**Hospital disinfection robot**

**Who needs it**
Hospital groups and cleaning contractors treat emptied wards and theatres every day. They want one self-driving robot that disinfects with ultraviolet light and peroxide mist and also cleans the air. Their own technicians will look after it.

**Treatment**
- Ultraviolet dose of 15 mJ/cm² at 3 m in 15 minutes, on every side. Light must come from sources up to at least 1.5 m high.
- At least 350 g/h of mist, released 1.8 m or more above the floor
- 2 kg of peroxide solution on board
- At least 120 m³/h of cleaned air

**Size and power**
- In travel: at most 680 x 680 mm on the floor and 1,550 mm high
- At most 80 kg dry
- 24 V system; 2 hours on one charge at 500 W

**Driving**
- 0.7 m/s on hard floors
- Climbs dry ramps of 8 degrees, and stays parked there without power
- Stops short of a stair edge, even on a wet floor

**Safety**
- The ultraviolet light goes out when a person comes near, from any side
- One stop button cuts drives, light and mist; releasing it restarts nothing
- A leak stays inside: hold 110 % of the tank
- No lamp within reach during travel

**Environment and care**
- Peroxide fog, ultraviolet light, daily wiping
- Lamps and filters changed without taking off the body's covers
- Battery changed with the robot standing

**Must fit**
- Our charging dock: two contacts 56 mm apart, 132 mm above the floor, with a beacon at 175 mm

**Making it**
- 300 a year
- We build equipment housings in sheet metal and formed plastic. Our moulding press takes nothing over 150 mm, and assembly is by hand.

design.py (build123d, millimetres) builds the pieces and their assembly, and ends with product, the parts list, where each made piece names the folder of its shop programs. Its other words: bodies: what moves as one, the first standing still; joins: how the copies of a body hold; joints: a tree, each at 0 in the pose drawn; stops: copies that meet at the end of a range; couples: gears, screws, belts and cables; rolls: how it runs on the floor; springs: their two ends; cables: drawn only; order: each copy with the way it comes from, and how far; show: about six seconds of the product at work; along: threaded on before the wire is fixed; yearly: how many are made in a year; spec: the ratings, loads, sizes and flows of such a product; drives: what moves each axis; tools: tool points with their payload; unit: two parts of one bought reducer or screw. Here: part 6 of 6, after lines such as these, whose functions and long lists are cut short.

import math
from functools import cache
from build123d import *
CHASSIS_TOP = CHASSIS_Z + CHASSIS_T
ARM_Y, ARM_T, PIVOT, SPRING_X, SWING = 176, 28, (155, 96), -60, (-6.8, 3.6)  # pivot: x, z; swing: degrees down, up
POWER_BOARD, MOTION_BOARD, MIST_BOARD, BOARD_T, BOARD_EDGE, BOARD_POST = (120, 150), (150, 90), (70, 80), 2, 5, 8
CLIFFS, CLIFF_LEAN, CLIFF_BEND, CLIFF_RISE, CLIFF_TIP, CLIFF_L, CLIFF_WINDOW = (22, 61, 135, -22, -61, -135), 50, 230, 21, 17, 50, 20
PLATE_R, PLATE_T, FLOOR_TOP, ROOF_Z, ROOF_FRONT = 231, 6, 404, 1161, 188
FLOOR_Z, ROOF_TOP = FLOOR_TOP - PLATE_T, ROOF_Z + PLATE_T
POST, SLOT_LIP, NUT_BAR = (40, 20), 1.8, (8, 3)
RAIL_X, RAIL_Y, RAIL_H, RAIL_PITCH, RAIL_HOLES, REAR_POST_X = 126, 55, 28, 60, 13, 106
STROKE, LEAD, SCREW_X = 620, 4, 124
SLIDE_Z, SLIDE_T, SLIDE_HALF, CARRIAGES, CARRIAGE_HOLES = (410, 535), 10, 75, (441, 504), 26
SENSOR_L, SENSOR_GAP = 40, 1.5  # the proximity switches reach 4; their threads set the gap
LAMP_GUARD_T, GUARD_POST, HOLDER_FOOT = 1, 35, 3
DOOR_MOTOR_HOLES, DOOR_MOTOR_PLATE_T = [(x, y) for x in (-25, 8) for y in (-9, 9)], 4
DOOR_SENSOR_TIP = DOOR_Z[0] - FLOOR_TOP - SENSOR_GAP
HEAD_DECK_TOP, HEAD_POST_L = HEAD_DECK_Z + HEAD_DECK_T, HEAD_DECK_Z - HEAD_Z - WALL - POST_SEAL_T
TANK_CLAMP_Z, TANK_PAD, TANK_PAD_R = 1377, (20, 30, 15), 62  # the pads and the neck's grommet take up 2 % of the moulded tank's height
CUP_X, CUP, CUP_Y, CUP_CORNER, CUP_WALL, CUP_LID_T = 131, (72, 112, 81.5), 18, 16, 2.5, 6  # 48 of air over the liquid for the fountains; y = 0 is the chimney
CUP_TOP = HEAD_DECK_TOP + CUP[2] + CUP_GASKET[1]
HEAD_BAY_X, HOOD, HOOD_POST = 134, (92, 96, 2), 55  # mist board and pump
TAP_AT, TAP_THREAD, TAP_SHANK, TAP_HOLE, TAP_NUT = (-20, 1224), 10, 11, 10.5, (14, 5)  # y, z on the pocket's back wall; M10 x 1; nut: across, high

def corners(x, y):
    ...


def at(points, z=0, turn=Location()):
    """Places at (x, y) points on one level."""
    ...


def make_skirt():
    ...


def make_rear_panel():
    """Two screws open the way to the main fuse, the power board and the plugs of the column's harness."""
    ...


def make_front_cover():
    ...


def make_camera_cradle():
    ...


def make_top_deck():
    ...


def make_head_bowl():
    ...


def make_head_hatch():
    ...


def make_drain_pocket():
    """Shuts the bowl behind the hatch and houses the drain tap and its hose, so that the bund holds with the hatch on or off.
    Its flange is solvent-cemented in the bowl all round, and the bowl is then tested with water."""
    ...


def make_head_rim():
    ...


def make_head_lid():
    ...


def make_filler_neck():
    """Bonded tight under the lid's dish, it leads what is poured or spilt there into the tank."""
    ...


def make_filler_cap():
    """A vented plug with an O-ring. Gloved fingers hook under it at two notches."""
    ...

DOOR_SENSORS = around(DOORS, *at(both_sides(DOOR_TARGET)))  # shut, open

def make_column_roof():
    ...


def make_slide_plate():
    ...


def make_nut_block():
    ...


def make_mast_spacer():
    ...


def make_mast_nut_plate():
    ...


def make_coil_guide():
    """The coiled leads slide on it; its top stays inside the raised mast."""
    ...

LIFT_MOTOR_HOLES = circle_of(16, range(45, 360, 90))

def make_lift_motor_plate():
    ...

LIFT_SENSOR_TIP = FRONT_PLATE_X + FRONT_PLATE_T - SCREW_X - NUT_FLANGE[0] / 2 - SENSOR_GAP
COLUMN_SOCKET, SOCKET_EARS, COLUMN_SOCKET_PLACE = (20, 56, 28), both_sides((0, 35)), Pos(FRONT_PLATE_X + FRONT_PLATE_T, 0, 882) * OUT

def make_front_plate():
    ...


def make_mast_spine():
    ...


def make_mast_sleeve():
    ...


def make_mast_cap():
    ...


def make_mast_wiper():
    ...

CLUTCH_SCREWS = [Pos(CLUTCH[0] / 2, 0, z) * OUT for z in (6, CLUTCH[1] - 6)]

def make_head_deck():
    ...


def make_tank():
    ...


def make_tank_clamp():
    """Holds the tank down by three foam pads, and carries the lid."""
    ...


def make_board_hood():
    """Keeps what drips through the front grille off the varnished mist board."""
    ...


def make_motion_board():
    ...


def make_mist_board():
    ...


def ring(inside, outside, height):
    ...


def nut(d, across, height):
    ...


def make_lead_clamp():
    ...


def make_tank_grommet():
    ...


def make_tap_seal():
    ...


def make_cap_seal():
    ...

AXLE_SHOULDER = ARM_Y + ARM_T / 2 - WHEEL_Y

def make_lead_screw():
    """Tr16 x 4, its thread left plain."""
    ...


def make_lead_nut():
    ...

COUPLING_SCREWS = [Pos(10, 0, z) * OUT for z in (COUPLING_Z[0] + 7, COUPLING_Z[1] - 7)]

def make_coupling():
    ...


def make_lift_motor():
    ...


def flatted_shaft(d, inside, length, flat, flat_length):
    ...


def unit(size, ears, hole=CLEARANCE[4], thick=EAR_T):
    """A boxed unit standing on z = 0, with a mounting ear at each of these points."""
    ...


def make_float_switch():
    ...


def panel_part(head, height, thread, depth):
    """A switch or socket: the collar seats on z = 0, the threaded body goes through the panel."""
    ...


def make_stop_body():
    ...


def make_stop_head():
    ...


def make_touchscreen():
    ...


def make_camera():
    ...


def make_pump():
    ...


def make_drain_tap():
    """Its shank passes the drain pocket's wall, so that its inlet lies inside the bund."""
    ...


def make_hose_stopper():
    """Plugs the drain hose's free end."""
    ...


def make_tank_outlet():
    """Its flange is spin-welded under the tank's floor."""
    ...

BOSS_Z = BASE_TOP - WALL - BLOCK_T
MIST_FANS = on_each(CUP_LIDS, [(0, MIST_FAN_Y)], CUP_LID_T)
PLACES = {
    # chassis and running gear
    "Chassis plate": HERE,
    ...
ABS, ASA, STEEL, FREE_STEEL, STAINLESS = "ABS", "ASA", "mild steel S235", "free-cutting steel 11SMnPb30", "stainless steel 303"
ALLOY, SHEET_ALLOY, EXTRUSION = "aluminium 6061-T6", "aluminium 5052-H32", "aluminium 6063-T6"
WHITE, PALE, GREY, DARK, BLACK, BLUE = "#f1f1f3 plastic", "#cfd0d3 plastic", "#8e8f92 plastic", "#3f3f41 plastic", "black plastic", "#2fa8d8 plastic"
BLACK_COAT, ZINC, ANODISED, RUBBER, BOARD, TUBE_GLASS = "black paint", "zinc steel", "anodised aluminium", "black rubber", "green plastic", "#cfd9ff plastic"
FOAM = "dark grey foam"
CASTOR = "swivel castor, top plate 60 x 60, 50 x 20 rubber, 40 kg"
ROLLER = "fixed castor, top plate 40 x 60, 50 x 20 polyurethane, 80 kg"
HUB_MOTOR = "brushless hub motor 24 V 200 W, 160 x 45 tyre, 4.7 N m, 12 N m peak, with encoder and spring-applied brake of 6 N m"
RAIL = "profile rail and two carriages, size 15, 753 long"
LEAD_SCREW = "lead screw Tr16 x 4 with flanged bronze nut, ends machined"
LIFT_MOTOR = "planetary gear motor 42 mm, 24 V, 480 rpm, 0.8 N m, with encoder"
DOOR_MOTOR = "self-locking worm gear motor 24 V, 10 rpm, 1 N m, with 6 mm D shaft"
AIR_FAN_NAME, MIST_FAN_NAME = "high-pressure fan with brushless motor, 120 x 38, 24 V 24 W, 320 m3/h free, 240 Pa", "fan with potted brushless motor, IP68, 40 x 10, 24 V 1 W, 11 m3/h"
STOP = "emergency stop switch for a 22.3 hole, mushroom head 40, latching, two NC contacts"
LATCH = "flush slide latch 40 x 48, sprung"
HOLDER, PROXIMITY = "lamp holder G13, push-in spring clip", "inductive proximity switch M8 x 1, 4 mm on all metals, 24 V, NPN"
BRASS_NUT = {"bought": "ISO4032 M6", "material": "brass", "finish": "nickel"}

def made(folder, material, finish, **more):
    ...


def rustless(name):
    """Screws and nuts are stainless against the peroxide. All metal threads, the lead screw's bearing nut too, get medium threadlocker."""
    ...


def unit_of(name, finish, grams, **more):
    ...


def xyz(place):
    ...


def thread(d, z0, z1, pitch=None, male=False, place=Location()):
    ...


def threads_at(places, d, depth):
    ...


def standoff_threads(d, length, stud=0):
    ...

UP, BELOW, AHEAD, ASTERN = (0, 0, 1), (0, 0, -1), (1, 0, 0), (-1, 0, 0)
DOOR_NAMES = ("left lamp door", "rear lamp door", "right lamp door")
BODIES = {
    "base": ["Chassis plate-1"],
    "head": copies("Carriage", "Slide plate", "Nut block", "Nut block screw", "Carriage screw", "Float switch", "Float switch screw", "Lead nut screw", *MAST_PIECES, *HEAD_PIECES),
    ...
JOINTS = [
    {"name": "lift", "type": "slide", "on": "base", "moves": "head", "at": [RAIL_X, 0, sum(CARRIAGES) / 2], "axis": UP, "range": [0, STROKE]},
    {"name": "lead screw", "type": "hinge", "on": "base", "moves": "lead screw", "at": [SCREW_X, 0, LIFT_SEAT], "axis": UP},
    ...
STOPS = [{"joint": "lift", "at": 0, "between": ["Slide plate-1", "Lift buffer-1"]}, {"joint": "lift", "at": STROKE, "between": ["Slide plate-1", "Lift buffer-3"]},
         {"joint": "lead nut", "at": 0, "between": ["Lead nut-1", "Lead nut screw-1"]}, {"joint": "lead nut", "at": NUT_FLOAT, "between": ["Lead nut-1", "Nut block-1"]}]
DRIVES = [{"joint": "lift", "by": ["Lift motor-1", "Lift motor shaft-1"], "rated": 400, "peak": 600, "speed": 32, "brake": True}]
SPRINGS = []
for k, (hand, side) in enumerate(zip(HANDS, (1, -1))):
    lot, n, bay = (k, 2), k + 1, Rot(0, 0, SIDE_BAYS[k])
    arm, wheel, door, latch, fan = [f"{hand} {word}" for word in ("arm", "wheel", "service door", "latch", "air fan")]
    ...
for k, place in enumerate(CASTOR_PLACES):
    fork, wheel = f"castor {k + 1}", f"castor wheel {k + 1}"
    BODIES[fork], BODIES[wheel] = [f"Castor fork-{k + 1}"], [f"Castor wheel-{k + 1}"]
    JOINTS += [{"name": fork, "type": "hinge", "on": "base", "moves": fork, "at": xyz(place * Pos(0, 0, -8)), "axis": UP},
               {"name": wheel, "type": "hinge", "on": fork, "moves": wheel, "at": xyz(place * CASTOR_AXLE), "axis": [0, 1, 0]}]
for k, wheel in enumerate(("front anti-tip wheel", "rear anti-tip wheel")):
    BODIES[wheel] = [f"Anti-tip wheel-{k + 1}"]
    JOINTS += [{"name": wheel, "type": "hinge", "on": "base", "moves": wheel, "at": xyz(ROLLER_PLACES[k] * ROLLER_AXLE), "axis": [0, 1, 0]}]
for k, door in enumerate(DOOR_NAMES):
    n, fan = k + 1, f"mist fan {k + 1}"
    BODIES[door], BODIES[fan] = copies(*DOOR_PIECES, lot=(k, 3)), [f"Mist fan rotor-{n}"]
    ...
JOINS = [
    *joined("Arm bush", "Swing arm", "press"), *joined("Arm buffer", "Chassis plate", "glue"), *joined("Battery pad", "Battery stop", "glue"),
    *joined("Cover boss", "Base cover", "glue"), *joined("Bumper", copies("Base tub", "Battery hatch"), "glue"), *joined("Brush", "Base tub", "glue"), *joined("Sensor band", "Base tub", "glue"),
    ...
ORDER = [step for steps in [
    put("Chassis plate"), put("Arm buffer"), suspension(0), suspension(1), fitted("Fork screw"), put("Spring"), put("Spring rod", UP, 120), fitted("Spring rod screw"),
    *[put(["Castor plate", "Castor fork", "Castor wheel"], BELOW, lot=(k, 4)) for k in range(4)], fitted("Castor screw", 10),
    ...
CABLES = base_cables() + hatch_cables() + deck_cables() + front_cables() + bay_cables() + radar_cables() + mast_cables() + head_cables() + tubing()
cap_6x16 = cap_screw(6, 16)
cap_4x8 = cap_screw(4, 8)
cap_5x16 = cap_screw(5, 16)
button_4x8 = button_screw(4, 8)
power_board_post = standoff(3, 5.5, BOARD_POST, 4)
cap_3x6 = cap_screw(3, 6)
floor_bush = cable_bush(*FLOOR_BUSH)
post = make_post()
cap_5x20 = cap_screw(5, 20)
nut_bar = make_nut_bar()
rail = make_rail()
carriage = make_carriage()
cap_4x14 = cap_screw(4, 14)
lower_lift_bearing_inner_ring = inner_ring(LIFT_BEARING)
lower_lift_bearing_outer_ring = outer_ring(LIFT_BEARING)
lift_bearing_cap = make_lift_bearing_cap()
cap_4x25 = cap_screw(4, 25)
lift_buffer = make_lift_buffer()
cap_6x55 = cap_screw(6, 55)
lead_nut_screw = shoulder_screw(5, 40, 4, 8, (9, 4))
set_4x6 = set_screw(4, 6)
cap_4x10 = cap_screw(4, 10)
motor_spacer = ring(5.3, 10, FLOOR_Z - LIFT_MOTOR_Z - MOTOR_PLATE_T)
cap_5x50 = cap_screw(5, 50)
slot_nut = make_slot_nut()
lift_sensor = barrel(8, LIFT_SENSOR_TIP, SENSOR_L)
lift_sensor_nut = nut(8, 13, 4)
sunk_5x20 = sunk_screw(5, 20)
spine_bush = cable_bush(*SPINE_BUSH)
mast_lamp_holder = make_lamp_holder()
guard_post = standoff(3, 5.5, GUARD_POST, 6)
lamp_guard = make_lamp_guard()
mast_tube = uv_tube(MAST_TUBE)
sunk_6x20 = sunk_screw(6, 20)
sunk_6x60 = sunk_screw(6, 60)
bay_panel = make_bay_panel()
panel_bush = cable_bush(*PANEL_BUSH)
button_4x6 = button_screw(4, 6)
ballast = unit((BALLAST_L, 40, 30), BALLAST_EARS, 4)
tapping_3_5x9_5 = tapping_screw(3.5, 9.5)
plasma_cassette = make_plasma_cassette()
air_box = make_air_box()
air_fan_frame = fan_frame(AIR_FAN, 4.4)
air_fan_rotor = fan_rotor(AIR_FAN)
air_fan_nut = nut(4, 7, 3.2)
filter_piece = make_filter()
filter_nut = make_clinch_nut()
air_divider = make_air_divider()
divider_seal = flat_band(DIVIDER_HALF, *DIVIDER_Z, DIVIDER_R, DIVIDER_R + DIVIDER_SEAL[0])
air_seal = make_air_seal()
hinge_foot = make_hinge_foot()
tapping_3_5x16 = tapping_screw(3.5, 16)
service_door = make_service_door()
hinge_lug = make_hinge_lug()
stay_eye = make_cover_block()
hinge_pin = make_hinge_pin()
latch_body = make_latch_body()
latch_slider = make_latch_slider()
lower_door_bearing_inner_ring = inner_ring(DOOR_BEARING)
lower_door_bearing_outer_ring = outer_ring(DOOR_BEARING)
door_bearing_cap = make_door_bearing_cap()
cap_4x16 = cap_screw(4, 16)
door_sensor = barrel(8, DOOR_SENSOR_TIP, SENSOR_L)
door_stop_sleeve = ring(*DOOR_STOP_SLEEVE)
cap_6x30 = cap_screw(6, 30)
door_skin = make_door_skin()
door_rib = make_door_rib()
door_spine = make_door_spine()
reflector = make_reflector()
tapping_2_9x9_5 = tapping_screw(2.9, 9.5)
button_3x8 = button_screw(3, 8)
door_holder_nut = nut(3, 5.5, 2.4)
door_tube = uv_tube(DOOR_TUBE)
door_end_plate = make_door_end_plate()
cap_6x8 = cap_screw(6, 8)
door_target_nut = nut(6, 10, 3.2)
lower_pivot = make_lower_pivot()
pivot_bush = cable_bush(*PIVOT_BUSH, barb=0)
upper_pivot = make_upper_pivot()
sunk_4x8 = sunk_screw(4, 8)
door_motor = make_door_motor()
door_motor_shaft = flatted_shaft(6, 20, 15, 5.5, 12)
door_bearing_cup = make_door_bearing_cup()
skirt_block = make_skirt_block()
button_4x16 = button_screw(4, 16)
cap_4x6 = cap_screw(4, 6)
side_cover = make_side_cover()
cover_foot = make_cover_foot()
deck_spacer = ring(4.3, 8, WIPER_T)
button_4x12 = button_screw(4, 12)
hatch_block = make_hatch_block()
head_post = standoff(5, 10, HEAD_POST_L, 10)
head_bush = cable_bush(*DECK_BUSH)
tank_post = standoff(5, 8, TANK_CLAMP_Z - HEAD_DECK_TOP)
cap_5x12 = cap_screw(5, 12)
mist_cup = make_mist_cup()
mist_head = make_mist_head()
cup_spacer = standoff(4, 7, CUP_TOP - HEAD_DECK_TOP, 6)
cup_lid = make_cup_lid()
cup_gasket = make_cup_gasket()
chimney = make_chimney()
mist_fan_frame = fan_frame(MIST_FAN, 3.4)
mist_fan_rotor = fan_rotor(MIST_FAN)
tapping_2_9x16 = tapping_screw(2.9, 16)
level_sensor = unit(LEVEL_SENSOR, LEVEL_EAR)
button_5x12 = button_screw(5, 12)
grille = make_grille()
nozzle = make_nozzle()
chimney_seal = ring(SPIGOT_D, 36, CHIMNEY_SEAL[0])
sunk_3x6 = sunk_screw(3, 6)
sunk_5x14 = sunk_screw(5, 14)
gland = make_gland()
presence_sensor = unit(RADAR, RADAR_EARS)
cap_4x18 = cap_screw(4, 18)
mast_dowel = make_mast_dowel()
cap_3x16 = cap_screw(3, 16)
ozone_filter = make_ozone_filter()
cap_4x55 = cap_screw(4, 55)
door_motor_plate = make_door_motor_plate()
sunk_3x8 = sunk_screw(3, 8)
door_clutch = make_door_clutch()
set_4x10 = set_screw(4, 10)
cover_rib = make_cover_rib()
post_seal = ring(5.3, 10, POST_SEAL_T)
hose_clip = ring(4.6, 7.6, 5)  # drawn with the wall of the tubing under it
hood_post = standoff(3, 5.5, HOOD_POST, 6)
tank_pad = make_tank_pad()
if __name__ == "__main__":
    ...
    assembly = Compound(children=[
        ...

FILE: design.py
        *[place * floor_bush for place in PLACES["Floor bush"]],  # Floor bush
        *[place * gland for place in PLACES["Floor gland"]],  # Floor gland
        PLACES["Coil guide"][0] * make_coil_guide(),  # Coil guide-1
        PLACES["Coil guide screw"][0] * cap_5x16,  # Coil guide screw-1
        *[place * post for place in PLACES["Post"]],  # Post
        *[place * cap_5x20 for place in PLACES["Post foot screw"]],  # Post foot screw
        *[place * nut_bar for place in PLACES["Nut bar"]],  # Nut bar
        *[place * rail for place in PLACES["Rail"]],  # Rail
        *[place * carriage for place in PLACES["Carriage"]],  # Carriage
        *[place * cap_4x14 for place in PLACES["Rail screw"]],  # Rail screw
        *[place * lower_lift_bearing_inner_ring for place in PLACES["Lower lift bearing inner ring"]],  # Lower lift bearing inner ring
        *[place * lower_lift_bearing_outer_ring for place in PLACES["Lower lift bearing outer ring"]],  # Lower lift bearing outer ring
        *[place * lift_bearing_cap for place in PLACES["Lift bearing cap"]],  # Lift bearing cap
        *[place * cap_4x25 for place in PLACES["Lift cap screw"]],  # Lift cap screw
        *[place * lift_buffer for place in PLACES["Lift buffer"]],  # Lift buffer
        PLACES["Slide plate"][0] * make_slide_plate(),  # Slide plate-1
        PLACES["Nut block"][0] * make_nut_block(),  # Nut block-1
        *[place * cap_6x55 for place in PLACES["Nut block screw"]],  # Nut block screw
        *[place * cap_4x14 for place in PLACES["Carriage screw"]],  # Carriage screw
        PLACES["Float switch"][0] * make_float_switch(),  # Float switch-1
        *[place * cap_3x16 for place in PLACES["Float switch screw"]],  # Float switch screw
        PLACES["Lead screw"][0] * make_lead_screw(),  # Lead screw-1
        PLACES["Lead nut"][0] * make_lead_nut(),  # Lead nut-1
        *[place * lead_nut_screw for place in PLACES["Lead nut screw"]],  # Lead nut screw
        PLACES["Bearing nut"][0] * nut(10, 16, 5),  # Bearing nut-1
        PLACES["Coupling"][0] * make_coupling(),  # Coupling-1
        *[place * set_4x6 for place in PLACES["Coupling screw"]],  # Coupling screw
        PLACES["Lift motor"][0] * make_lift_motor(),  # Lift motor-1
        PLACES["Lift motor shaft"][0] * flatted_shaft(8, 12, 22, 7, 15),  # Lift motor shaft-1
        PLACES["Lift motor plate"][0] * make_lift_motor_plate(),  # Lift motor plate-1
        *[place * cap_4x10 for place in PLACES["Lift motor screw"]],  # Lift motor screw
        *[place * motor_spacer for place in PLACES["Motor spacer"]],  # Motor spacer
        *[place * cap_5x50 for place in PLACES["Motor plate screw"]],  # Motor plate screw
        *[place * cap_6x16 for place in PLACES["Column pillar head screw"]],  # Column pillar head screw
        *[place * slot_nut for place in PLACES["Slot nut"]],  # Slot nut
        PLACES["Front plate"][0] * make_front_plate(),  # Front plate-1
        *[place * button_4x8 for place in PLACES["Front plate screw"]],  # Front plate screw
        *[place * lift_sensor for place in PLACES["Lift sensor"]],  # Lift sensor
        *[place * lift_sensor_nut for place in PLACES["Lift sensor nut"]],  # Lift sensor nut
        *[place * power_board_post for place in PLACES["Motion board post"]],  # Motion board post
        PLACES["Motion board"][0] * make_motion_board(),  # Motion board-1
        *[place * cap_3x6 for place in PLACES["Motion board screw"]],  # Motion board screw
        PLACES["Column socket"][0] * unit(COLUMN_SOCKET, SOCKET_EARS),  # Column socket-1
        *[place * cap_4x8 for place in PLACES["Column socket screw"]],  # Column socket screw
        PLACES["Column roof"][0] * make_column_roof(),  # Column roof-1
        PLACES["Upper lift bearing inner ring"][0] * lower_lift_bearing_inner_ring,  # Upper lift bearing inner ring-1
        PLACES["Upper lift bearing outer ring"][0] * lower_lift_bearing_outer_ring,  # Upper lift bearing outer ring-1
        *[place * sunk_5x20 for place in PLACES["Post head screw"]],  # Post head screw
        *[place * presence_sensor for place in PLACES["Presence sensor"]],  # Presence sensor
        *[place * cap_4x8 for place in PLACES["Presence sensor screw"]],  # Presence sensor screw
        PLACES["Mast spine"][0] * make_mast_spine(),  # Mast spine-1
        *[place * spine_bush for place in PLACES["Spine bush"]],  # Spine bush
        *[place * mast_lamp_holder for place in PLACES["Mast lamp holder"]],  # Mast lamp holder
        *[place * guard_post for place in PLACES["Guard post"]],  # Guard post
        *[place * mast_tube for place in PLACES["Mast tube"]],  # Mast tube
        PLACES["Mast cap"][0] * make_mast_cap(),  # Mast cap-1
        *[place * sunk_6x20 for place in PLACES["Mast cap screw"]],  # Mast cap screw
        PLACES["Lead clamp"][0] * make_lead_clamp(),  # Lead clamp-1
        PLACES["Lead clamp screw"][0] * cap_4x18,  # Lead clamp screw-1
        PLACES["Mast sleeve"][0] * make_mast_sleeve(),  # Mast sleeve-1
        *[place * button_4x8 for place in PLACES["Sleeve screw"]],  # Sleeve screw
        *[place * lamp_guard for place in PLACES["Lamp guard"]],  # Lamp guard
        *[place * button_3x8 for place in PLACES["Guard screw"]],  # Guard screw
        PLACES["Mast spacer"][0] * make_mast_spacer(),  # Mast spacer-1
        PLACES["Mast nut plate"][0] * make_mast_nut_plate(),  # Mast nut plate-1
        *[place * mast_dowel for place in PLACES["Mast dowel"]],  # Mast dowel
        *[place * sunk_6x60 for place in PLACES["Mast bolt"]],  # Mast bolt
        *[place * bay_panel for place in PLACES["Bay panel"]],  # Bay panel
        *[place * panel_bush for place in PLACES["Panel bush"]],  # Panel bush
        *[place * button_4x6 for place in PLACES["Bay screw"]],  # Bay screw
        *[place * ballast for place in PLACES["Ballast"]],  # Ballast
        *[place * tapping_3_5x9_5 for place in PLACES["Ballast screw"]],  # Ballast screw
        *[place * plasma_cassette for place in PLACES["Plasma cassette"]],  # Plasma cassette
        *[place * tapping_3_5x9_5 for place in PLACES["Plasma screw"]],  # Plasma screw
        *[place * air_box for place in PLACES["Air box"]],  # Air box
        *[place * air_fan_frame for place in PLACES["Air fan frame"]],  # Air fan frame
        *[place * air_fan_rotor for place in PLACES["Air fan rotor"]],  # Air fan rotor
        *[place * ozone_filter for place in PLACES["Ozone filter"]],  # Ozone filter
        *[place * cap_4x55 for place in PLACES["Air fan screw"]],  # Air fan screw
        *[place * air_fan_nut for place in PLACES["Air fan nut"]],  # Air fan nut
        *[place * tapping_3_5x9_5 for place in PLACES["Air box screw"]],  # Air box screw
        *[place * filter_piece for place in PLACES["Filter"]],  # Filter
        *[place * filter_nut for place in PLACES["Filter nut"]],  # Filter nut
        *[place * button_4x8 for place in PLACES["Filter screw"]],  # Filter screw
        *[place * air_divider for place in PLACES["Air divider"]],  # Air divider
        *[place * divider_seal for place in PLACES["Divider seal"]],  # Divider seal
        *[place * air_seal for place in PLACES["Air seal"]],  # Air seal
        *[place * hinge_foot for place in PLACES["Hinge foot"]],  # Hinge foot
        *[place * tapping_3_5x16 for place in PLACES["Hinge foot screw"]],  # Hinge foot screw
        *[place * service_door for place in PLACES["Service door"]],  # Service door
        *[place * hinge_lug for place in PLACES["Hinge lug"]],  # Hinge lug
        *[place * stay_eye for place in PLACES["Stay eye"]],  # Stay eye
        *[place * hinge_pin for place in PLACES["Hinge pin"]],  # Hinge pin
        *[place * latch_body for place in PLACES["Latch body"]],  # Latch body
        *[place * latch_slider for place in PLACES["Latch slider"]],  # Latch slider
        *[place * lower_door_bearing_inner_ring for place in PLACES["Lower door bearing inner ring"]],  # Lower door bearing inner ring
        *[place * lower_door_bearing_outer_ring for place in PLACES["Lower door bearing outer ring"]],  # Lower door bearing outer ring
        *[place * door_bearing_cap for place in PLACES["Door bearing cap"]],  # Door bearing cap
        *[place * cap_4x16 for place in PLACES["Door cap screw"]],  # Door cap screw
        *[place * door_stop_sleeve for place in PLACES["Door stop sleeve"]],  # Door stop sleeve
        *[place * cap_6x30 for place in PLACES["Door stop screw"]],  # Door stop screw
        *[place * door_sensor for place in PLACES["Door sensor"]],  # Door sensor
        *[place * lift_sensor_nut for place in PLACES["Door sensor nut"]],  # Door sensor nut
        *[place * door_skin for place in PLACES["Door skin"]],  # Door skin
        *[place * door_rib for place in PLACES["Door rib"]],  # Door rib
        *[place * door_spine for place in PLACES["Door spine"]],  # Door spine
        *[place * reflector for place in PLACES["Reflector"]],  # Reflector
        *[place * tapping_2_9x9_5 for place in PLACES["Reflector screw"]],  # Reflector screw
        *[place * mast_lamp_holder for place in PLACES["Door lamp holder"]],  # Door lamp holder
        *[place * button_3x8 for place in PLACES["Door holder screw"]],  # Door holder screw
        *[place * door_holder_nut for place in PLACES["Door holder nut"]],  # Door holder nut
        *[place * door_tube for place in PLACES["Door tube"]],  # Door tube
        *[place * door_end_plate for place in PLACES["Door end plate"]],  # Door end plate
        *[place * tapping_3_5x16 for place in PLACES["End plate screw"]],  # End plate screw
        *[place * cap_6x8 for place in PLACES["Door target"]],  # Door target
        *[place * door_target_nut for place in PLACES["Door target nut"]],  # Door target nut
        *[place * lower_pivot for place in PLACES["Lower pivot"]],  # Lower pivot
        *[place * pivot_bush for place in PLACES["Pivot bush"]],  # Pivot bush
        *[place * upper_pivot for place in PLACES["Upper pivot"]],  # Upper pivot
        *[place * sunk_4x8 for place in PLACES["Pivot screw"]],  # Pivot screw
        *[place * door_motor for place in PLACES["Door motor"]],  # Door motor
        *[place * door_motor_shaft for place in PLACES["Door motor shaft"]],  # Door motor shaft
        *[place * door_motor_plate for place in PLACES["Door motor plate"]],  # Door motor plate
        *[place * sunk_3x8 for place in PLACES["Door motor screw"]],  # Door motor screw
        *[place * door_clutch for place in PLACES["Door clutch"]],  # Door clutch
        *[place * door_bearing_cup for place in PLACES["Door bearing cup"]],  # Door bearing cup
        *[place * lower_door_bearing_inner_ring for place in PLACES["Upper door bearing inner ring"]],  # Upper door bearing inner ring
        *[place * lower_door_bearing_outer_ring for place in PLACES["Upper door bearing outer ring"]],  # Upper door bearing outer ring
        *[place * cap_4x14 for place in PLACES["Door cup screw"]],  # Door cup screw
        *[place * set_4x10 for place in PLACES["Door set screw"]],  # Door set screw
        PLACES["Skirt"][0] * make_skirt(),  # Skirt-1
        PLACES["Rear panel"][0] * make_rear_panel(),  # Rear panel-1
        *[place * button_4x8 for place in PLACES["Rear panel screw"]],  # Rear panel screw
        *[place * skirt_block for place in PLACES["Skirt block"]],  # Skirt block
        *[place * button_4x16 for place in PLACES["Skirt screw"]],  # Skirt screw
        PLACES["Stop button body"][0] * make_stop_body(),  # Stop button body-1
        PLACES["Stop button head"][0] * make_stop_head(),  # Stop button head-1
        PLACES["Stop button nut"][0] * ring(22, 28, 5),  # Stop button nut-1
        PLACES["Charging socket"][0] * panel_part(23, 3, 19, 28),  # Charging socket-1
        PLACES["Socket nut"][0] * ring(19, 23, 3),  # Socket nut-1
        PLACES["Key switch"][0] * panel_part(15, 3, 12, 26),  # Key switch-1
        PLACES["Key switch nut"][0] * nut(12, 14, 3),  # Key switch nut-1
        *[place * cap_4x6 for place in PLACES["Cover peg"]],  # Cover peg
        PLACES["Front cover"][0] * make_front_cover(),  # Front cover-1
        *[place * side_cover for place in PLACES["Side cover"]],  # Side cover
        *[place * cover_rib for place in PLACES["Cover rib"]],  # Cover rib
        *[place * cover_foot for place in PLACES["Cover foot"]],  # Cover foot
        *[place * stay_eye for place in PLACES["Cover block"]],  # Cover block
        *[place * button_4x16 for place in PLACES["Cover screw"]],  # Cover screw
        PLACES["Camera cradle"][0] * make_camera_cradle(),  # Camera cradle-1
        PLACES["Camera"][0] * make_camera(),  # Camera-1
        *[place * tapping_2_9x9_5 for place in PLACES["Camera screw"]],  # Camera screw
        PLACES["Power button"][0] * panel_part(30, 2, 22, 32),  # Power button-1
        PLACES["Power button nut"][0] * ring(22, 28, 3),  # Power button nut-1
        PLACES["Mast wiper"][0] * make_mast_wiper(),  # Mast wiper-1
        *[place * deck_spacer for place in PLACES["Deck spacer"]],  # Deck spacer
        PLACES["Top deck"][0] * make_top_deck(),  # Top deck-1
        PLACES["Touchscreen"][0] * make_touchscreen(),  # Touchscreen-1
        *[place * button_4x12 for place in PLACES["Deck screw"]],  # Deck screw
        PLACES["Head bowl"][0] * make_head_bowl(),  # Head bowl-1
        PLACES["Drain pocket"][0] * make_drain_pocket(),  # Drain pocket-1
        *[place * hatch_block for place in PLACES["Hatch block"]],  # Hatch block
        PLACES["Head hatch"][0] * make_head_hatch(),  # Head hatch-1
        *[place * tapping_2_9x9_5 for place in PLACES["Hatch screw"]],  # Hatch screw
        PLACES["Head gland"][0] * gland,  # Head gland-1
        *[place * post_seal for place in PLACES["Post seal"]],  # Post seal
        *[place * head_post for place in PLACES["Head post"]],  # Head post
        PLACES["Head deck"][0] * make_head_deck(),  # Head deck-1
        *[place * head_bush for place in PLACES["Head bush"]],  # Head bush
        *[place * sunk_5x14 for place in PLACES["Head deck screw"]],  # Head deck screw
        *[place * tank_post for place in PLACES["Tank post"]],  # Tank post
        *[place * cap_5x12 for place in PLACES["Tank post screw"]],  # Tank post screw
        *[place * mist_cup for place in PLACES["Mist cup"]],  # Mist cup
        *[place * mist_head for place in PLACES["Mist head"]],  # Mist head
        *[place * hose_clip for place in PLACES["Hose clip"]],  # Hose clip
        *[place * cup_spacer for place in PLACES["Cup spacer"]],  # Cup spacer
        *[place * cup_lid for place in PLACES["Cup lid"]],  # Cup lid
        *[place * cup_gasket for place in PLACES["Cup gasket"]],  # Cup gasket
        *[place * cap_4x14 for place in PLACES["Cup screw"]],  # Cup screw
        *[place * chimney for place in PLACES["Chimney"]],  # Chimney
        *[place * mist_fan_frame for place in PLACES["Mist fan frame"]],  # Mist fan frame
        *[place * mist_fan_rotor for place in PLACES["Mist fan rotor"]],  # Mist fan rotor
        *[place * tapping_2_9x16 for place in PLACES["Mist fan screw"]],  # Mist fan screw
        PLACES["Pump"][0] * make_pump(),  # Pump-1
        *[place * level_sensor for place in PLACES["Level sensor"]],  # Level sensor

        PLACES["Drain tap"][0] * make_drain_tap(),  # Drain tap-1
        PLACES["Tap seal"][0] * make_tap_seal(),  # Tap seal-1
        PLACES["Tap nut"][0] * nut(TAP_THREAD, *TAP_NUT),  # Tap nut-1
        PLACES["Hose stopper"][0] * make_hose_stopper(),  # Hose stopper-1
        *[place * cap_4x8 for place in PLACES["Head unit screw"]],  # Head unit screw
        *[place * power_board_post for place in PLACES["Mist board post"]],  # Mist board post
        PLACES["Mist board"][0] * make_mist_board(),  # Mist board-1
        *[place * hood_post for place in PLACES["Hood post"]],  # Hood post
        PLACES["Board hood"][0] * make_board_hood(),  # Board hood-1
        *[place * cap_3x6 for place in PLACES["Mist board screw"]],  # Mist board screw
        PLACES["Tank"][0] * make_tank(),  # Tank-1
        PLACES["Tank outlet"][0] * make_tank_outlet(),  # Tank outlet-1
        PLACES["Tank grommet"][0] * make_tank_grommet(),  # Tank grommet-1
        PLACES["Tank clamp"][0] * make_tank_clamp(),  # Tank clamp-1
        *[place * tank_pad for place in PLACES["Tank pad"]],  # Tank pad
        *[place * button_5x12 for place in PLACES["Tank clamp screw"]],  # Tank clamp screw
        PLACES["Head rim"][0] * make_head_rim(),  # Head rim-1
        PLACES["Head lid"][0] * make_head_lid(),  # Head lid-1
        *[place * grille for place in PLACES["Grille"]],  # Grille
        *[place * nozzle for place in PLACES["Nozzle"]],  # Nozzle
        *[place * chimney_seal for place in PLACES["Chimney seal"]],  # Chimney seal
        PLACES["Filler neck"][0] * make_filler_neck(),  # Filler neck-1
        *[place * sunk_3x6 for place in PLACES["Lid screw"]],  # Lid screw
        PLACES["Filler cap"][0] * make_filler_cap(),  # Filler cap-1
        PLACES["Cap seal"][0] * make_cap_seal(),  # Cap seal-1
    ])

product = {
    "name": "Hospital disinfection robot",
    "yearly": 300,
    "pieces": {
        "Chassis plate": made("chassis_plate", ALLOY, "aluminium"),
        "Castor plate": unit_of(CASTOR, ZINC, 86, material="steel"),
        "Castor fork": unit_of(CASTOR, ZINC, 93, material="steel"),
        "Castor wheel": unit_of(CASTOR, "grey rubber", 33, material="rubber"),
        "Castor screw": rustless("ISO7380 M6x8"),
        "Anti-tip fork": unit_of(ROLLER, ZINC, 105, material="steel"),
        "Anti-tip wheel": unit_of(ROLLER, "grey rubber", 50, material="TPU"),
        "Anti-tip screw": rustless("ISO7380 M6x8"),
        "Pivot fork": made("pivot_fork", ALLOY, ANODISED),
        "Fork screw": rustless("ISO10642 M5x14"),
        "Swing arm": made("swing_arm", ALLOY, ANODISED),
        "Arm bush": unit_of("polymer plain bearing with flange, bore 10, outside 12, 11 long", BLACK, 1, material="acetal (POM)"),
        "Pivot bolt": unit_of("shoulder screw 10 x 40, M8", "blackened steel", 38, material="steel", threads=[thread(8, -40, -53, male=True)]),
        "Hub motor stator": unit_of(HUB_MOTOR, ZINC, 1850, material="steel", threads=[thread(16, AXLE_SHOULDER - ARM_T + 2, AXLE_SHOULDER - ARM_T - 12, 1.5, male=True)]),
        "Hub motor rotor": unit_of(HUB_MOTOR, BLACK_COAT, 950, material="aluminium"),
        "Tyre": unit_of(HUB_MOTOR, RUBBER, 380, material="rubber"),
        "Axle nut": {"bought": "ISO4035 M16x1.5"},
        "Axle set screw": {"bought": "ISO4026 M6x16"},
        "Arm buffer": unit_of("rubber washer 11 x 24 x 4", RUBBER, 2, material="rubber"),
        "Spring": made("spring", "spring steel", ZINC),
        "Spring rod": made("spring_rod", FREE_STEEL, ZINC),
        "Spring rod screw": rustless("ISO4762 M6x16"),
        "Motor lead clip": unit_of("nylon P-clip for a 6 mm cable, M4", BLACK, 1, material="PA6"),
        "Motor clip screw": rustless("ISO4762 M4x8"),
        "Battery": unit_of("lithium-ion NMC battery 25.2 V 60 Ah, 84 cells 21700, tested to IEC 62619, with protection board, thermistor, handle and two keyed, touch-proof plug-in poles", "#27406b plastic", 9000),
        "Battery strap": made("battery_strap", SHEET_ALLOY, "aluminium"),
        "Strap screw": rustless("ISO7380 M5x8"),
        "Battery stop": made("battery_stop", SHEET_ALLOY, "aluminium"),
        "Battery pad": unit_of("EPDM foam strip 25 x 5, 100 long, self-adhesive", FOAM, 2, material="foam"),
        "Battery stop screw": rustless("ISO7380 M5x8"),
        "Battery thumb screw": unit_of("knurled thumb screw M5 x 10, with collar, head 20 x 11.5", "stainless steel", 16, material=STAINLESS, threads=[thread(5, 0, -10, male=True)]),
        "Hatch bracket": made("hatch_bracket", SHEET_ALLOY, "aluminium"),
        "Hatch bracket screw": rustless("ISO4762 M4x10"),
        "Wheel driver": unit_of("dual hub motor servo driver 24 V, 2 x 15 A, 30 A peak, CAN, with two brake outputs and a release input", BLACK_COAT, 430, material="aluminium"),
        "Contactor": unit_of("DC contactor 100 A, coil 24 V", BLACK, 190),
        "Switchgear screw": rustless("ISO4762 M4x8"),
        "Base pillar": made("base_pillar", ALLOY, "aluminium"),
        "Base pillar foot screw": rustless("ISO4762 M8x20"),
        "Cover post": unit_of("hexagon standoff M5 x 111, male-female", "nickel", 17, material="aluminium", threads=standoff_threads(5, BOSS_Z - CHASSIS_TOP, 10)),
        "Cover post screw": rustless("ISO4762 M5x16"),
        "Base tub": made("base_tub", ABS, WHITE),
        "Tub spacer": unit_of("spacer sleeve 5.3 x 10 x 16", "aluminium", 3, material="aluminium"),
        "Tub screw": rustless("ISO7380 M5x25"),
        "Bumper": unit_of("safety edge 30 x 12, rubber, with switch strip, 570 long, on a curved aluminium rail, self-adhesive", "#3a3a3c rubber", 220, material="rubber EPDM"),
        "Brush": unit_of("strip brush ring 540, nylon bristles 30 long, self-adhesive", "#1e1e20 plastic", 130, material="PA6"),
        "Sensor band": made("sensor_band", ABS, DARK),
        "Sonar": unit_of("ultrasonic range sensor, twin transducers, 5 V, RS-485", "#161618 plastic", 18),
        "Battery hatch": made("battery_hatch", ABS, WHITE),
        "Hatch band": made("hatch_band", ABS, DARK),
        "Battery hatch screw": rustless("ISO7380 M4x8"),
        "Dock sensor": unit_of("infrared docking sensor with a window 50 x 18, 5 V, RS-485", "#161618 plastic", 8),
        "Contact block": made("contact_block", "ABS V0", DARK),
        "Charge contact": made("charge_contact", "brass C360", "nickel"),
        "Contact washer": unit_of("large washer 6.4 x 18 x 1.6", "nickel", 3, material="brass"),
        "Contact nut": BRASS_NUT,
        "Contact lug": unit_of("insulated crimp ring terminal M6, 2.5 mm2", "tin", 1.5, material="copper"),
        "Lug spring washer": unit_of("spring lock washer M6, 11.8 x 1.6", "stainless steel", 0.9, material="stainless spring steel 301"),
        "Lug nut": BRASS_NUT,
        "Base cover": made("base_cover", ABS, WHITE),
        "Cover boss": made("cover_boss", ABS, WHITE),
        "Lower deck": made("lower_deck", ALLOY, "aluminium"),
        "Deck bush": unit_of("cable bush, elastomer, hole 18", RUBBER, 1, material="TPE"),
        "Column pillar": made("column_pillar", ALLOY, "aluminium"),
        "Column pillar foot screw": rustless("ISO4762 M6x16"),
        "Tray bracket": made("tray_bracket", SHEET_ALLOY, "aluminium"),
        "Tray bracket screw": rustless("ISO4762 M4x8"),
        "Skirt tray": made("skirt_tray", ABS, WHITE),
        "Tray screw": rustless("ISO7380 M4x8"),
        "Base pillar head screw": rustless("ISO4762 M8x20"),
        "Computer": unit_of("fanless computer 12 V 15 W, with Wi-Fi, CAN, USB and two RS-485 ports", BLACK_COAT, 850, material="aluminium"),
        "Inertial unit": unit_of("nine-axis inertial unit 5 V, USB", BLACK_COAT, 45),
        "Lidar": unit_of("2D lidar 270 degrees, 25 m, 12 V 4 W", "#111113 plastic", 230),
        "Speaker": unit_of("boxed USB speaker with its own amplifier, 12 V 5 W", BLACK, 140),
        "Air probe": unit_of("air probe for peroxide, PM2.5, temperature and humidity, 5 V, with fan", BLACK, 150),
        "Slot bracket": made("slot_bracket", SHEET_ALLOY, "aluminium"),
        "Panel bracket": made("panel_bracket", SHEET_ALLOY, "aluminium"),
        "Cliff bracket": made("cliff_bracket", SHEET_ALLOY, "aluminium"),
        "Cliff sensor": unit_of("laser time-of-flight distance sensor M12 x 1, 1 m, 24 V", "nickel", 22, threads=[thread(12, CLIFF_TIP, CLIFF_TIP - CLIFF_L, 1, male=True)]),
        "Cliff sensor nut": unit_of("panel nut M12 x 1", "nickel", 4, material="brass", threads=[thread(12, 0, 4, 1)]),
        "Main fuse": unit_of("resettable fuse 40 A 48 V: circuit breaker with an isolating lever", BLACK, 110),
        "Unit screw": rustless("ISO4762 M4x8"),
        "Bracket screw": rustless("ISO4762 M4x8"),
        "Power board post": unit_of("hexagon standoff M3 x 8, male-female", "nickel", 2, material="brass", threads=standoff_threads(3, BOARD_POST, 4)),
        "Power board": made("power_board", "FR4", BOARD),
        "Power board screw": rustless("ISO4762 M3x6"),
        "Slot floor": made("slot_floor", ABS, PALE),
        "Slot wall": made("slot_wall", ABS, PALE),
        "Slot roof": made("slot_roof", ABS, PALE),
        "Slot screw": rustless("ISO7380 M4x8"),
        "Column floor": made("column_floor", SHEET_ALLOY, "aluminium", threads=[thread(8, FLOOR_TOP, FLOOR_Z, 1, place=place) for place in DOOR_SENSORS]),
        "Floor bush": unit_of("cable bush, elastomer, hole 28", RUBBER, 1, material="TPE"),
        "Floor gland": {"bought": "GLAND M12"},
        "Coil guide": made("coil_guide", ALLOY, "aluminium"),
        "Coil guide screw": rustless("ISO4762 M5x16"),
        "Post": made("post", EXTRUSION, ANODISED),
        "Post foot screw": rustless("ISO4762 M5x20"),
        "Nut bar": made("nut_bar", STEEL, ZINC),
        "Rail": unit_of(RAIL, "steel", 1090, material="steel"),
        "Carriage": unit_of(RAIL, "steel", 180, material="steel", threads=threads_at(at(corners(CARRIAGE_HOLES / 2, CARRIAGE_HOLES / 2), RAIL_H), 4, 5)),
        "Rail screw": rustless("ISO4762 M4x14"),
        "Lower lift bearing inner ring": {"bought": "BEARING 6200"},
        "Lower lift bearing outer ring": {"bought": "BEARING 6200"},
        "Lift bearing cap": made("lift_bearing_cap", ALLOY, "aluminium"),
        "Lift cap screw": rustless("ISO4762 M4x25"),
        "Lift buffer": {"bought": "FOOT 10x6"},
        "Slide plate": made("slide_plate", SHEET_ALLOY, "aluminium"),
        "Nut block": made("nut_block", ALLOY, "aluminium"),
        "Nut block screw": rustless("ISO4762 M6x55"),
        "Carriage screw": rustless("ISO4762 M4x14"),
        "Float switch": unit_of("inductive proximity switch 8 x 8 x 40, side face, 3 mm on all metals, 24 V, NPN, normally open", "nickel", 12),
        "Float switch screw": rustless("ISO4762 M3x16"),
        "Lead screw": unit_of(LEAD_SCREW, "steel", 980, material="steel", threads=[thread(10, 396, FLOOR_TOP + 1, 0.75, male=True)]),
        "Lead nut": unit_of(LEAD_SCREW, "bronze", 260, material="phosphor bronze"),
        "Lead nut screw": unit_of("shoulder screw 5 x 40, M4", "blackened steel", 9, material="steel", threads=[thread(4, -40, -48, male=True)]),
        "Bearing nut": {"bought": "ISO4035 M10x0.75"},
        "Coupling": unit_of("shaft coupling 20 x 30, bores 8, with set screws", "aluminium", 20, material="aluminium", threads=threads_at(COUPLING_SCREWS, 4, 6)),
        "Coupling screw": {"bought": "ISO4026 M4x6"},
        "Lift motor": unit_of(LIFT_MOTOR, "steel", 660, material="steel", threads=threads_at(at(LIFT_MOTOR_HOLES), 4, 8)),
        "Lift motor shaft": unit_of(LIFT_MOTOR, "steel", 12, material="steel"),
        "Lift motor plate": made("lift_motor_plate", SHEET_ALLOY, "aluminium"),
        "Lift motor screw": rustless("ISO4762 M4x10"),
        "Motor spacer": unit_of("spacer sleeve 5.3 x 10 x 39", "aluminium", 6, material="aluminium"),
        "Motor plate screw": rustless("ISO4762 M5x50"),
        "Column pillar head screw": rustless("ISO4762 M6x16"),
        "Slot nut": unit_of("T-slot nut for profile, slot 6, M4", ZINC, 2, material="steel", threads=[thread(4, 0, -NUT_BAR[1])]),
        "Front plate": made("front_plate", SHEET_ALLOY, "aluminium"),
        "Front plate screw": rustless("ISO7380 M4x8"),
        "Lift sensor": unit_of(PROXIMITY, "nickel", 12, threads=[thread(8, LIFT_SENSOR_TIP, LIFT_SENSOR_TIP - SENSOR_L, 1, male=True)]),
        "Lift sensor nut": unit_of("panel nut M8 x 1", "nickel", 3, material="brass", threads=[thread(8, 0, 4, 1)]),
        "Motion board post": unit_of("hexagon standoff M3 x 8, male-female", "nickel", 2, material="brass", threads=standoff_threads(3, BOARD_POST, 4)),
        "Motion board": made("motion_board", "FR4", BOARD),
        "Motion board screw": rustless("ISO4762 M3x6"),
        "Column socket": unit_of("harness connector block with three keyed plugs", BLACK, 35),
        "Column socket screw": rustless("ISO4762 M4x8"),
        "Column roof": made("column_roof", SHEET_ALLOY, "aluminium"),
        "Upper lift bearing inner ring": {"bought": "BEARING 6200"},
        "Upper lift bearing outer ring": {"bought": "BEARING 6200"},
        "Post head screw": rustless("ISO10642 M5x20"),
        "Presence sensor": unit_of("60 GHz radar person sensor, 120 degrees, 6 m, 24 V 1 W, with a relay contact that is closed while nobody is there", BLACK, 16),
        "Presence sensor screw": rustless("ISO4762 M4x8"),
        "Mast spine": made("mast_spine", EXTRUSION, "polished aluminium"),
        "Spine bush": unit_of("cable bush, elastomer, hole 10", RUBBER, 1, material="TPE"),
        "Mast lamp holder": unit_of(HOLDER, WHITE, 9, material="PBT-GF30"),
        "Guard post": unit_of("hexagon standoff M3 x 35, male-female", "stainless steel", 7, material=STAINLESS, threads=standoff_threads(3, GUARD_POST, 6)),
        "Mast tube": unit_of("ultraviolet lamp tube T8 G13, 437 long, 25 W, 254 nm", TUBE_GLASS, 75, material="glass"),
        "Mast cap": made("mast_cap", SHEET_ALLOY, "aluminium"),
        "Mast cap screw": rustless("ISO10642 M6x20"),
        "Lead clamp": unit_of("strain relief clamp for two cables, 3 and 4 mm", BLACK, 3, material="PA6"),
        "Lead clamp screw": rustless("ISO4762 M4x18"),
        "Mast sleeve": made("mast_sleeve", SHEET_ALLOY, ANODISED),
        "Sleeve screw": rustless("ISO7380 M4x8"),
        "Lamp guard": made("lamp_guard", "stainless steel 304", "stainless steel"),
        "Guard screw": rustless("ISO7380 M3x8"),
        "Mast spacer": made("mast_spacer", EXTRUSION, "aluminium"),
        "Mast nut plate": made("mast_nut_plate", STEEL, ZINC),
        "Mast dowel": {"bought": "ISO2338 6x55"},
        "Mast bolt": rustless("ISO10642 M6x60"),
        "Bay panel": made("bay_panel", SHEET_ALLOY, "aluminium"),
        "Panel bush": unit_of("membrane grommet, elastomer, hole 24", RUBBER, 1, material="TPE"),
        "Bay screw": rustless("ISO7380 M4x6"),
        "Ballast": unit_of("electronic ballast 24 V for up to three 25 W ultraviolet tubes", WHITE, 210),
        "Ballast screw": rustless("TAPPING 3.5x9.5"),
        "Plasma cassette": unit_of("plasma air cleaning cassette 24 V 12 W, with its high-voltage supply", BLACK, 320),
        "Plasma screw": rustless("TAPPING 3.5x9.5"),
        "Air box": made("air_box", SHEET_ALLOY, "aluminium"),
        "Air fan frame": unit_of(AIR_FAN_NAME, BLACK, 210),
        "Air fan rotor": unit_of(AIR_FAN_NAME, BLACK, 130),
        "Ozone filter": unit_of("manganese dioxide ozone catalyst on aluminium honeycomb, 120 x 120 x 10", BLACK_COAT, 55, material="aluminium"),
        "Air fan screw": rustless("ISO4762 M4x55"),
        "Air fan nut": rustless("ISO4032 M4"),
        "Air box screw": rustless("TAPPING 3.5x9.5"),
        "Filter": unit_of("pleated filter cassette F7 with carbon layer and gasket, 124 x 106 x 40", WHITE, 110),
        "Filter nut": {"bought": "CLINCH M4"},
        "Filter screw": rustless("ISO7380 M4x8"),
        "Air divider": made("air_divider", ABS, BLACK),
        "Divider seal": unit_of("soft foam strip 10 x 9, 150 long, self-adhesive", FOAM, 1, material="foam"),
        "Air seal": made("air_seal", "foam", FOAM),
        "Hinge foot": made("hinge_foot", ABS, WHITE),
        "Hinge foot screw": rustless("TAPPING 3.5x16"),
        "Service door": made("service_door", ASA, WHITE),
        "Hinge lug": made("hinge_lug", ABS, WHITE),
        "Stay eye": made("cover_block", ASA, WHITE),
        "Hinge pin": {"bought": "ISO2338 3x20"},
        "Latch body": unit_of(LATCH, PALE, 22),
        "Latch slider": unit_of(LATCH, BLUE, 8),
        "Lower door bearing inner ring": {"bought": "BEARING 6002"},
        "Lower door bearing outer ring": {"bought": "BEARING 6002"},
        "Door bearing cap": made("door_bearing_cap", ALLOY, "aluminium"),
        "Door cap screw": rustless("ISO4762 M4x16"),
        "Door stop sleeve": unit_of("spacer sleeve 6.4 x 12 x 20", "aluminium", 4.4, material="aluminium"),
        "Door stop screw": rustless("ISO4762 M6x30"),
        "Door sensor": unit_of(PROXIMITY, "nickel", 12, threads=[thread(8, DOOR_SENSOR_TIP, DOOR_SENSOR_TIP - SENSOR_L, 1, male=True)]),
        "Door sensor nut": unit_of("panel nut M8 x 1", "nickel", 3, material="brass", threads=[thread(8, 0, 4, 1)]),
        "Door skin": made("door_skin", ASA, WHITE),
        "Door rib": made("door_rib", ASA, WHITE),
        "Door spine": made("door_spine", EXTRUSION, "aluminium"),
        "Reflector": made("reflector", "aluminium 1050-H14", "polished aluminium"),
        "Reflector screw": rustless("TAPPING 2.9x9.5"),
        "Door lamp holder": unit_of(HOLDER, WHITE, 9, material="PBT-GF30"),
        "Door holder screw": rustless("ISO7380 M3x8"),
        "Door holder nut": rustless("ISO4032 M3"),
        "Door tube": unit_of("ultraviolet lamp tube T8 G13, 590 long, 25 W, 254 nm", TUBE_GLASS, 100, material="glass"),
        "Door end plate": made("door_end_plate", SHEET_ALLOY, "aluminium"),
        "End plate screw": rustless("TAPPING 3.5x16"),
        "Door target": {"bought": "ISO4762 M6x8"},
        "Door target nut": {"bought": "ISO4035 M6"},
        "Lower pivot": made("lower_pivot", STAINLESS, "stainless steel"),
        "Pivot bush": unit_of("cable bush, elastomer, hole 9", RUBBER, 1, material="TPE"),
        "Upper pivot": made("upper_pivot", STAINLESS, "stainless steel"),
        "Pivot screw": rustless("ISO10642 M4x8"),
        "Door motor": unit_of(DOOR_MOTOR, "steel", 147, material="steel", threads=threads_at(at(DOOR_MOTOR_HOLES), 3, 5)),
        "Door motor shaft": unit_of(DOOR_MOTOR, "steel", 8.6, material="steel"),
        "Door motor plate": made("door_motor_plate", SHEET_ALLOY, "aluminium"),
        "Door motor screw": rustless("ISO10642 M3x8"),
        "Door clutch": unit_of("friction slip clutch with Oldham coupling, 26 x 52, bores 6, set to 2 N m", "aluminium", 60, material="aluminium", threads=threads_at(CLUTCH_SCREWS, 4, 10)),
        "Door bearing cup": made("door_bearing_cup", ALLOY, "aluminium"),
        "Upper door bearing inner ring": {"bought": "BEARING 6002"},
        "Upper door bearing outer ring": {"bought": "BEARING 6002"},
        "Door cup screw": rustless("ISO4762 M4x14"),
        "Door set screw": {"bought": "ISO4026 M4x10"},
        "Skirt": made("skirt", ASA, WHITE),
        "Rear panel": made("rear_panel", ASA, WHITE),
        "Rear panel screw": rustless("ISO7380 M4x8"),
        "Skirt block": made("skirt_block", ABS, WHITE),
        "Skirt screw": rustless("ISO7380 M4x16"),
        "Stop button body": unit_of(STOP, BLACK, 45, threads=[thread(22, 0, -14, 1.5, male=True)]),
        "Stop button head": unit_of(STOP, "#c0281e plastic", 12),
        "Stop button nut": unit_of("ring nut M22 x 1.5", BLACK, 3, threads=[thread(22, 0, 5, 1.5)]),
        "Charging socket": unit_of("charging socket, three poles, 10 A, M19 x 1", "nickel", 24, threads=[thread(19, 0, -14, 1, male=True)]),
        "Socket nut": unit_of("ring nut M19 x 1", "nickel", 3, material="brass", threads=[thread(19, 0, 3, 1)]),
        "Key switch": unit_of("key switch 28 V 4 A, M12 x 1, three positions: run, off, push", "nickel", 14, threads=[thread(12, 0, -14, 1, male=True)]),
        "Key switch nut": unit_of("thin panel nut M12 x 1", "nickel", 1.4, material="brass", threads=[thread(12, 0, 3, 1)]),
        "Cover peg": rustless("ISO4762 M4x6"),
        "Front cover": made("front_cover", ASA, WHITE),
        "Side cover": made("side_cover", ASA, WHITE),
        "Cover rib": made("cover_rib", ASA, WHITE),
        "Cover foot": made("cover_foot", ASA, WHITE),
        "Cover block": made("cover_block", ASA, WHITE),
        "Cover screw": rustless("ISO7380 M4x16"),
        "Camera cradle": made("camera_cradle", "PETG", WHITE),
        "Camera": unit_of("depth camera bar, USB, 5 V 2.5 W", "#e4e5e8 plastic", 120),
        "Camera screw": rustless("TAPPING 2.9x9.5"),
        "Power button": unit_of("lit push button 22 mm, blue ring, 24 V, two NO contacts", "#9fd8e6 plastic", 25, threads=[thread(22, 0, -14, 1, male=True)]),
        "Power button nut": unit_of("ring nut M22 x 1", "nickel", 5, material="brass", threads=[thread(22, 0, 3, 1)]),
        "Mast wiper": made("mast_wiper", "silicone", "grey silicone"),
        "Deck spacer": unit_of("spacer sleeve 4.3 x 8 x 3", "aluminium", 0.3, material="aluminium"),
        "Top deck": made("top_deck", ASA, GREY),
        "Touchscreen": unit_of("touchscreen 7 inch with camera, 12 V 5 W", "#38383a plastic", 260),
        "Deck screw": rustless("ISO7380 M4x12"),
        "Head bowl": made("head_bowl", ASA, WHITE),
        "Hatch block": made("hatch_block", ABS, WHITE),
        "Head hatch": made("head_hatch", ASA, WHITE),
        "Hatch screw": rustless("TAPPING 2.9x9.5"),
        "Head gland": {"bought": "GLAND M12"},
        "Post seal": {"bought": "NYLON M5"},
        "Head post": unit_of("hexagon standoff M5 x 60, male-female", "nickel", 25, material="stainless steel 304", threads=standoff_threads(5, HEAD_POST_L, 10)),
        "Head deck": made("head_deck", SHEET_ALLOY, ANODISED),
        "Head bush": unit_of("cable bush, elastomer, hole 18", RUBBER, 1, material="TPE"),
        "Head deck screw": rustless("ISO10642 M5x14"),
        "Tank post": unit_of("hexagon standoff M5 x 126, female-female", "nickel", 50, material="stainless steel 304", threads=standoff_threads(5, TANK_CLAMP_Z - HEAD_DECK_TOP)),
        "Tank post screw": rustless("ISO4762 M5x12"),
        "Mist cup": made("mist_cup", "PP", "white plastic"),
        "Mist head": unit_of("ultrasonic mist head 1.7 MHz, 24 V 5 W, 45 g/h, with driver and seal, M16 x 1.5", "stainless steel", 28, material="stainless steel 316", threads=[thread(16, 0, -12, 1.5, male=True)]),
        "Hose clip": unit_of("spring band hose clip for 6 mm tubing", "stainless steel", 0.6, material="stainless steel 304"),
        "Cup spacer": unit_of("hexagon standoff M4 x 85, male-female", ANODISED, 10, material="aluminium", threads=standoff_threads(4, CUP_TOP - HEAD_DECK_TOP, 6)),
        "Cup lid": made("cup_lid", "PP", "white plastic"),
        "Cup gasket": made("cup_gasket", "foam", FOAM),
        "Cup screw": rustless("ISO4762 M4x14"),
        "Chimney": made("chimney", "PP", "white plastic"),
        "Mist fan frame": unit_of(MIST_FAN_NAME, BLACK, 9),
        "Mist fan rotor": unit_of(MIST_FAN_NAME, BLACK, 5),
        "Mist fan screw": rustless("TAPPING 2.9x16"),
        "Pump": unit_of("peristaltic metering pump 24 V 5 W, 20 ml/min", BLACK, 120),
        "Level sensor": unit_of("capacitive level sensor 5 V, NPN, conducts while dry, reads through a plastic wall", BLACK, 18),
        "Drain tap": unit_of("miniature bulkhead angle tap M10 x 1, with barbs for 6 x 4 tubing", "white plastic", 4, material="PP", threads=[thread(TAP_THREAD, 0, -TAP_SHANK, 1, male=True)]),
        "Hose stopper": unit_of("barbed end plug for 6 x 4 tubing", "white plastic", 0.3, material="PP"),
        "Head unit screw": rustless("ISO4762 M4x8"),
        "Mist board post": unit_of("hexagon standoff M3 x 8, male-female", "nickel", 2, material="brass", threads=standoff_threads(3, BOARD_POST, 4)),
        "Mist board": made("mist_board", "FR4", BOARD),
        "Hood post": unit_of("hexagon standoff M3 x 55, male-female", ANODISED, 4, material="aluminium", threads=standoff_threads(3, HOOD_POST, 6)),
        "Board hood": made("board_hood", "PP", "white plastic"),
        "Mist board screw": rustless("ISO4762 M3x6"),
        "Tank": made("tank", "HDPE", "white plastic"),
        "Tank outlet": unit_of("spin-weld hose barb for 6 x 4 tubing", "white plastic", 1.3, material="HDPE"),
        "Tank grommet": unit_of("tank grommet, FKM, hole 54, for a 46 pipe", RUBBER, 14, material="rubber FKM"),
        "Tank clamp": made("tank_clamp", SHEET_ALLOY, ANODISED),
        "Tank pad": unit_of("EPDM foam pad 20 x 30 x 15, self-adhesive", FOAM, 1, material="foam"),
        "Tank clamp screw": rustless("ISO7380 M5x12"),
        "Head rim": made("head_rim", ASA, WHITE),
        "Head lid": made("head_lid", ASA, WHITE),
        "Grille": made("grille", "stainless steel 304", "#4a4a4c paint"),
        "Nozzle": made("nozzle", "PVC", BLUE),
        "Chimney seal": unit_of("EPDM foam washer 24 x 36 x 3, closed cells, self-adhesive", FOAM, 0.3, material="foam"),
        "Filler neck": made("filler_neck", "PVC", GREY),
        "Lid screw": rustless("ISO10642 M3x6"),
        "Filler cap": made("filler_cap", "HDPE", GREY),
        "Cap seal": {"bought": "ORING 36x2", "material": "rubber FKM"},
        "Drain pocket": made("drain_pocket", ASA, WHITE),
        "Tap seal": {"bought": "ORING 12x1.5", "material": "rubber FKM"},
        "Tap nut": unit_of("hexagon bulkhead nut M10 x 1", "white plastic", 0.4, material="PP", threads=[thread(TAP_THREAD, 0, TAP_NUT[1], 1)]),
    },
    "bodies": BODIES,
    "joins": JOINS,
    "joints": JOINTS,
    "stops": STOPS,
    "couples": [{"follows": "lead screw", "drive": "lift", "ratio": -360 / LEAD, "between": ["Lead screw-1", "Lead nut-1"], "unit": True}],
    "springs": SPRINGS,
    "drives": DRIVES,
    "tools": [{"on": "Tank-1", "at": [0, 0, HEAD_DECK_TOP + 50], "payload_kg": 2}],
    "rolls": {"along": AHEAD, "wheels": [["left wheel", "Tyre-1"], ["right wheel", "Tyre-2"], *[[f"castor wheel {n}", f"Castor wheel-{n}"] for n in (1, 2, 3, 4)]]},
    "cables": CABLES,
    "order": ORDER,
    "show": [
        {"move": {"roll": 500}, "seconds": 1.5},
        {"move": {"lift": STROKE, **{door: 180 for door in DOOR_NAMES}}, "seconds": 2},
        {"light": True, "move": {"roll": 800, "left air fan": 1440, "right air fan": 1440, **{f"mist fan {n}": 1440 for n in (1, 2, 3)}}, "seconds": 1.5, "steady": True},
        {"light": False, "move": {"lift": 0, **{door: 0 for door in DOOR_NAMES}}, "seconds": 2},
    ],
    "spec": {"grams": 60000, "size": [608, 590, 1396], "volts": 24, "watts": 500, "run_hours": 2,
             "flows": [{"of": "air", "bar": 0, "in": xyz(MIST_FANS[0] * Pos(0, 0, -CUP_LID_T - 4)), "out": xyz(PLACES["Nozzle"][0]), "bore": 12}]},
}
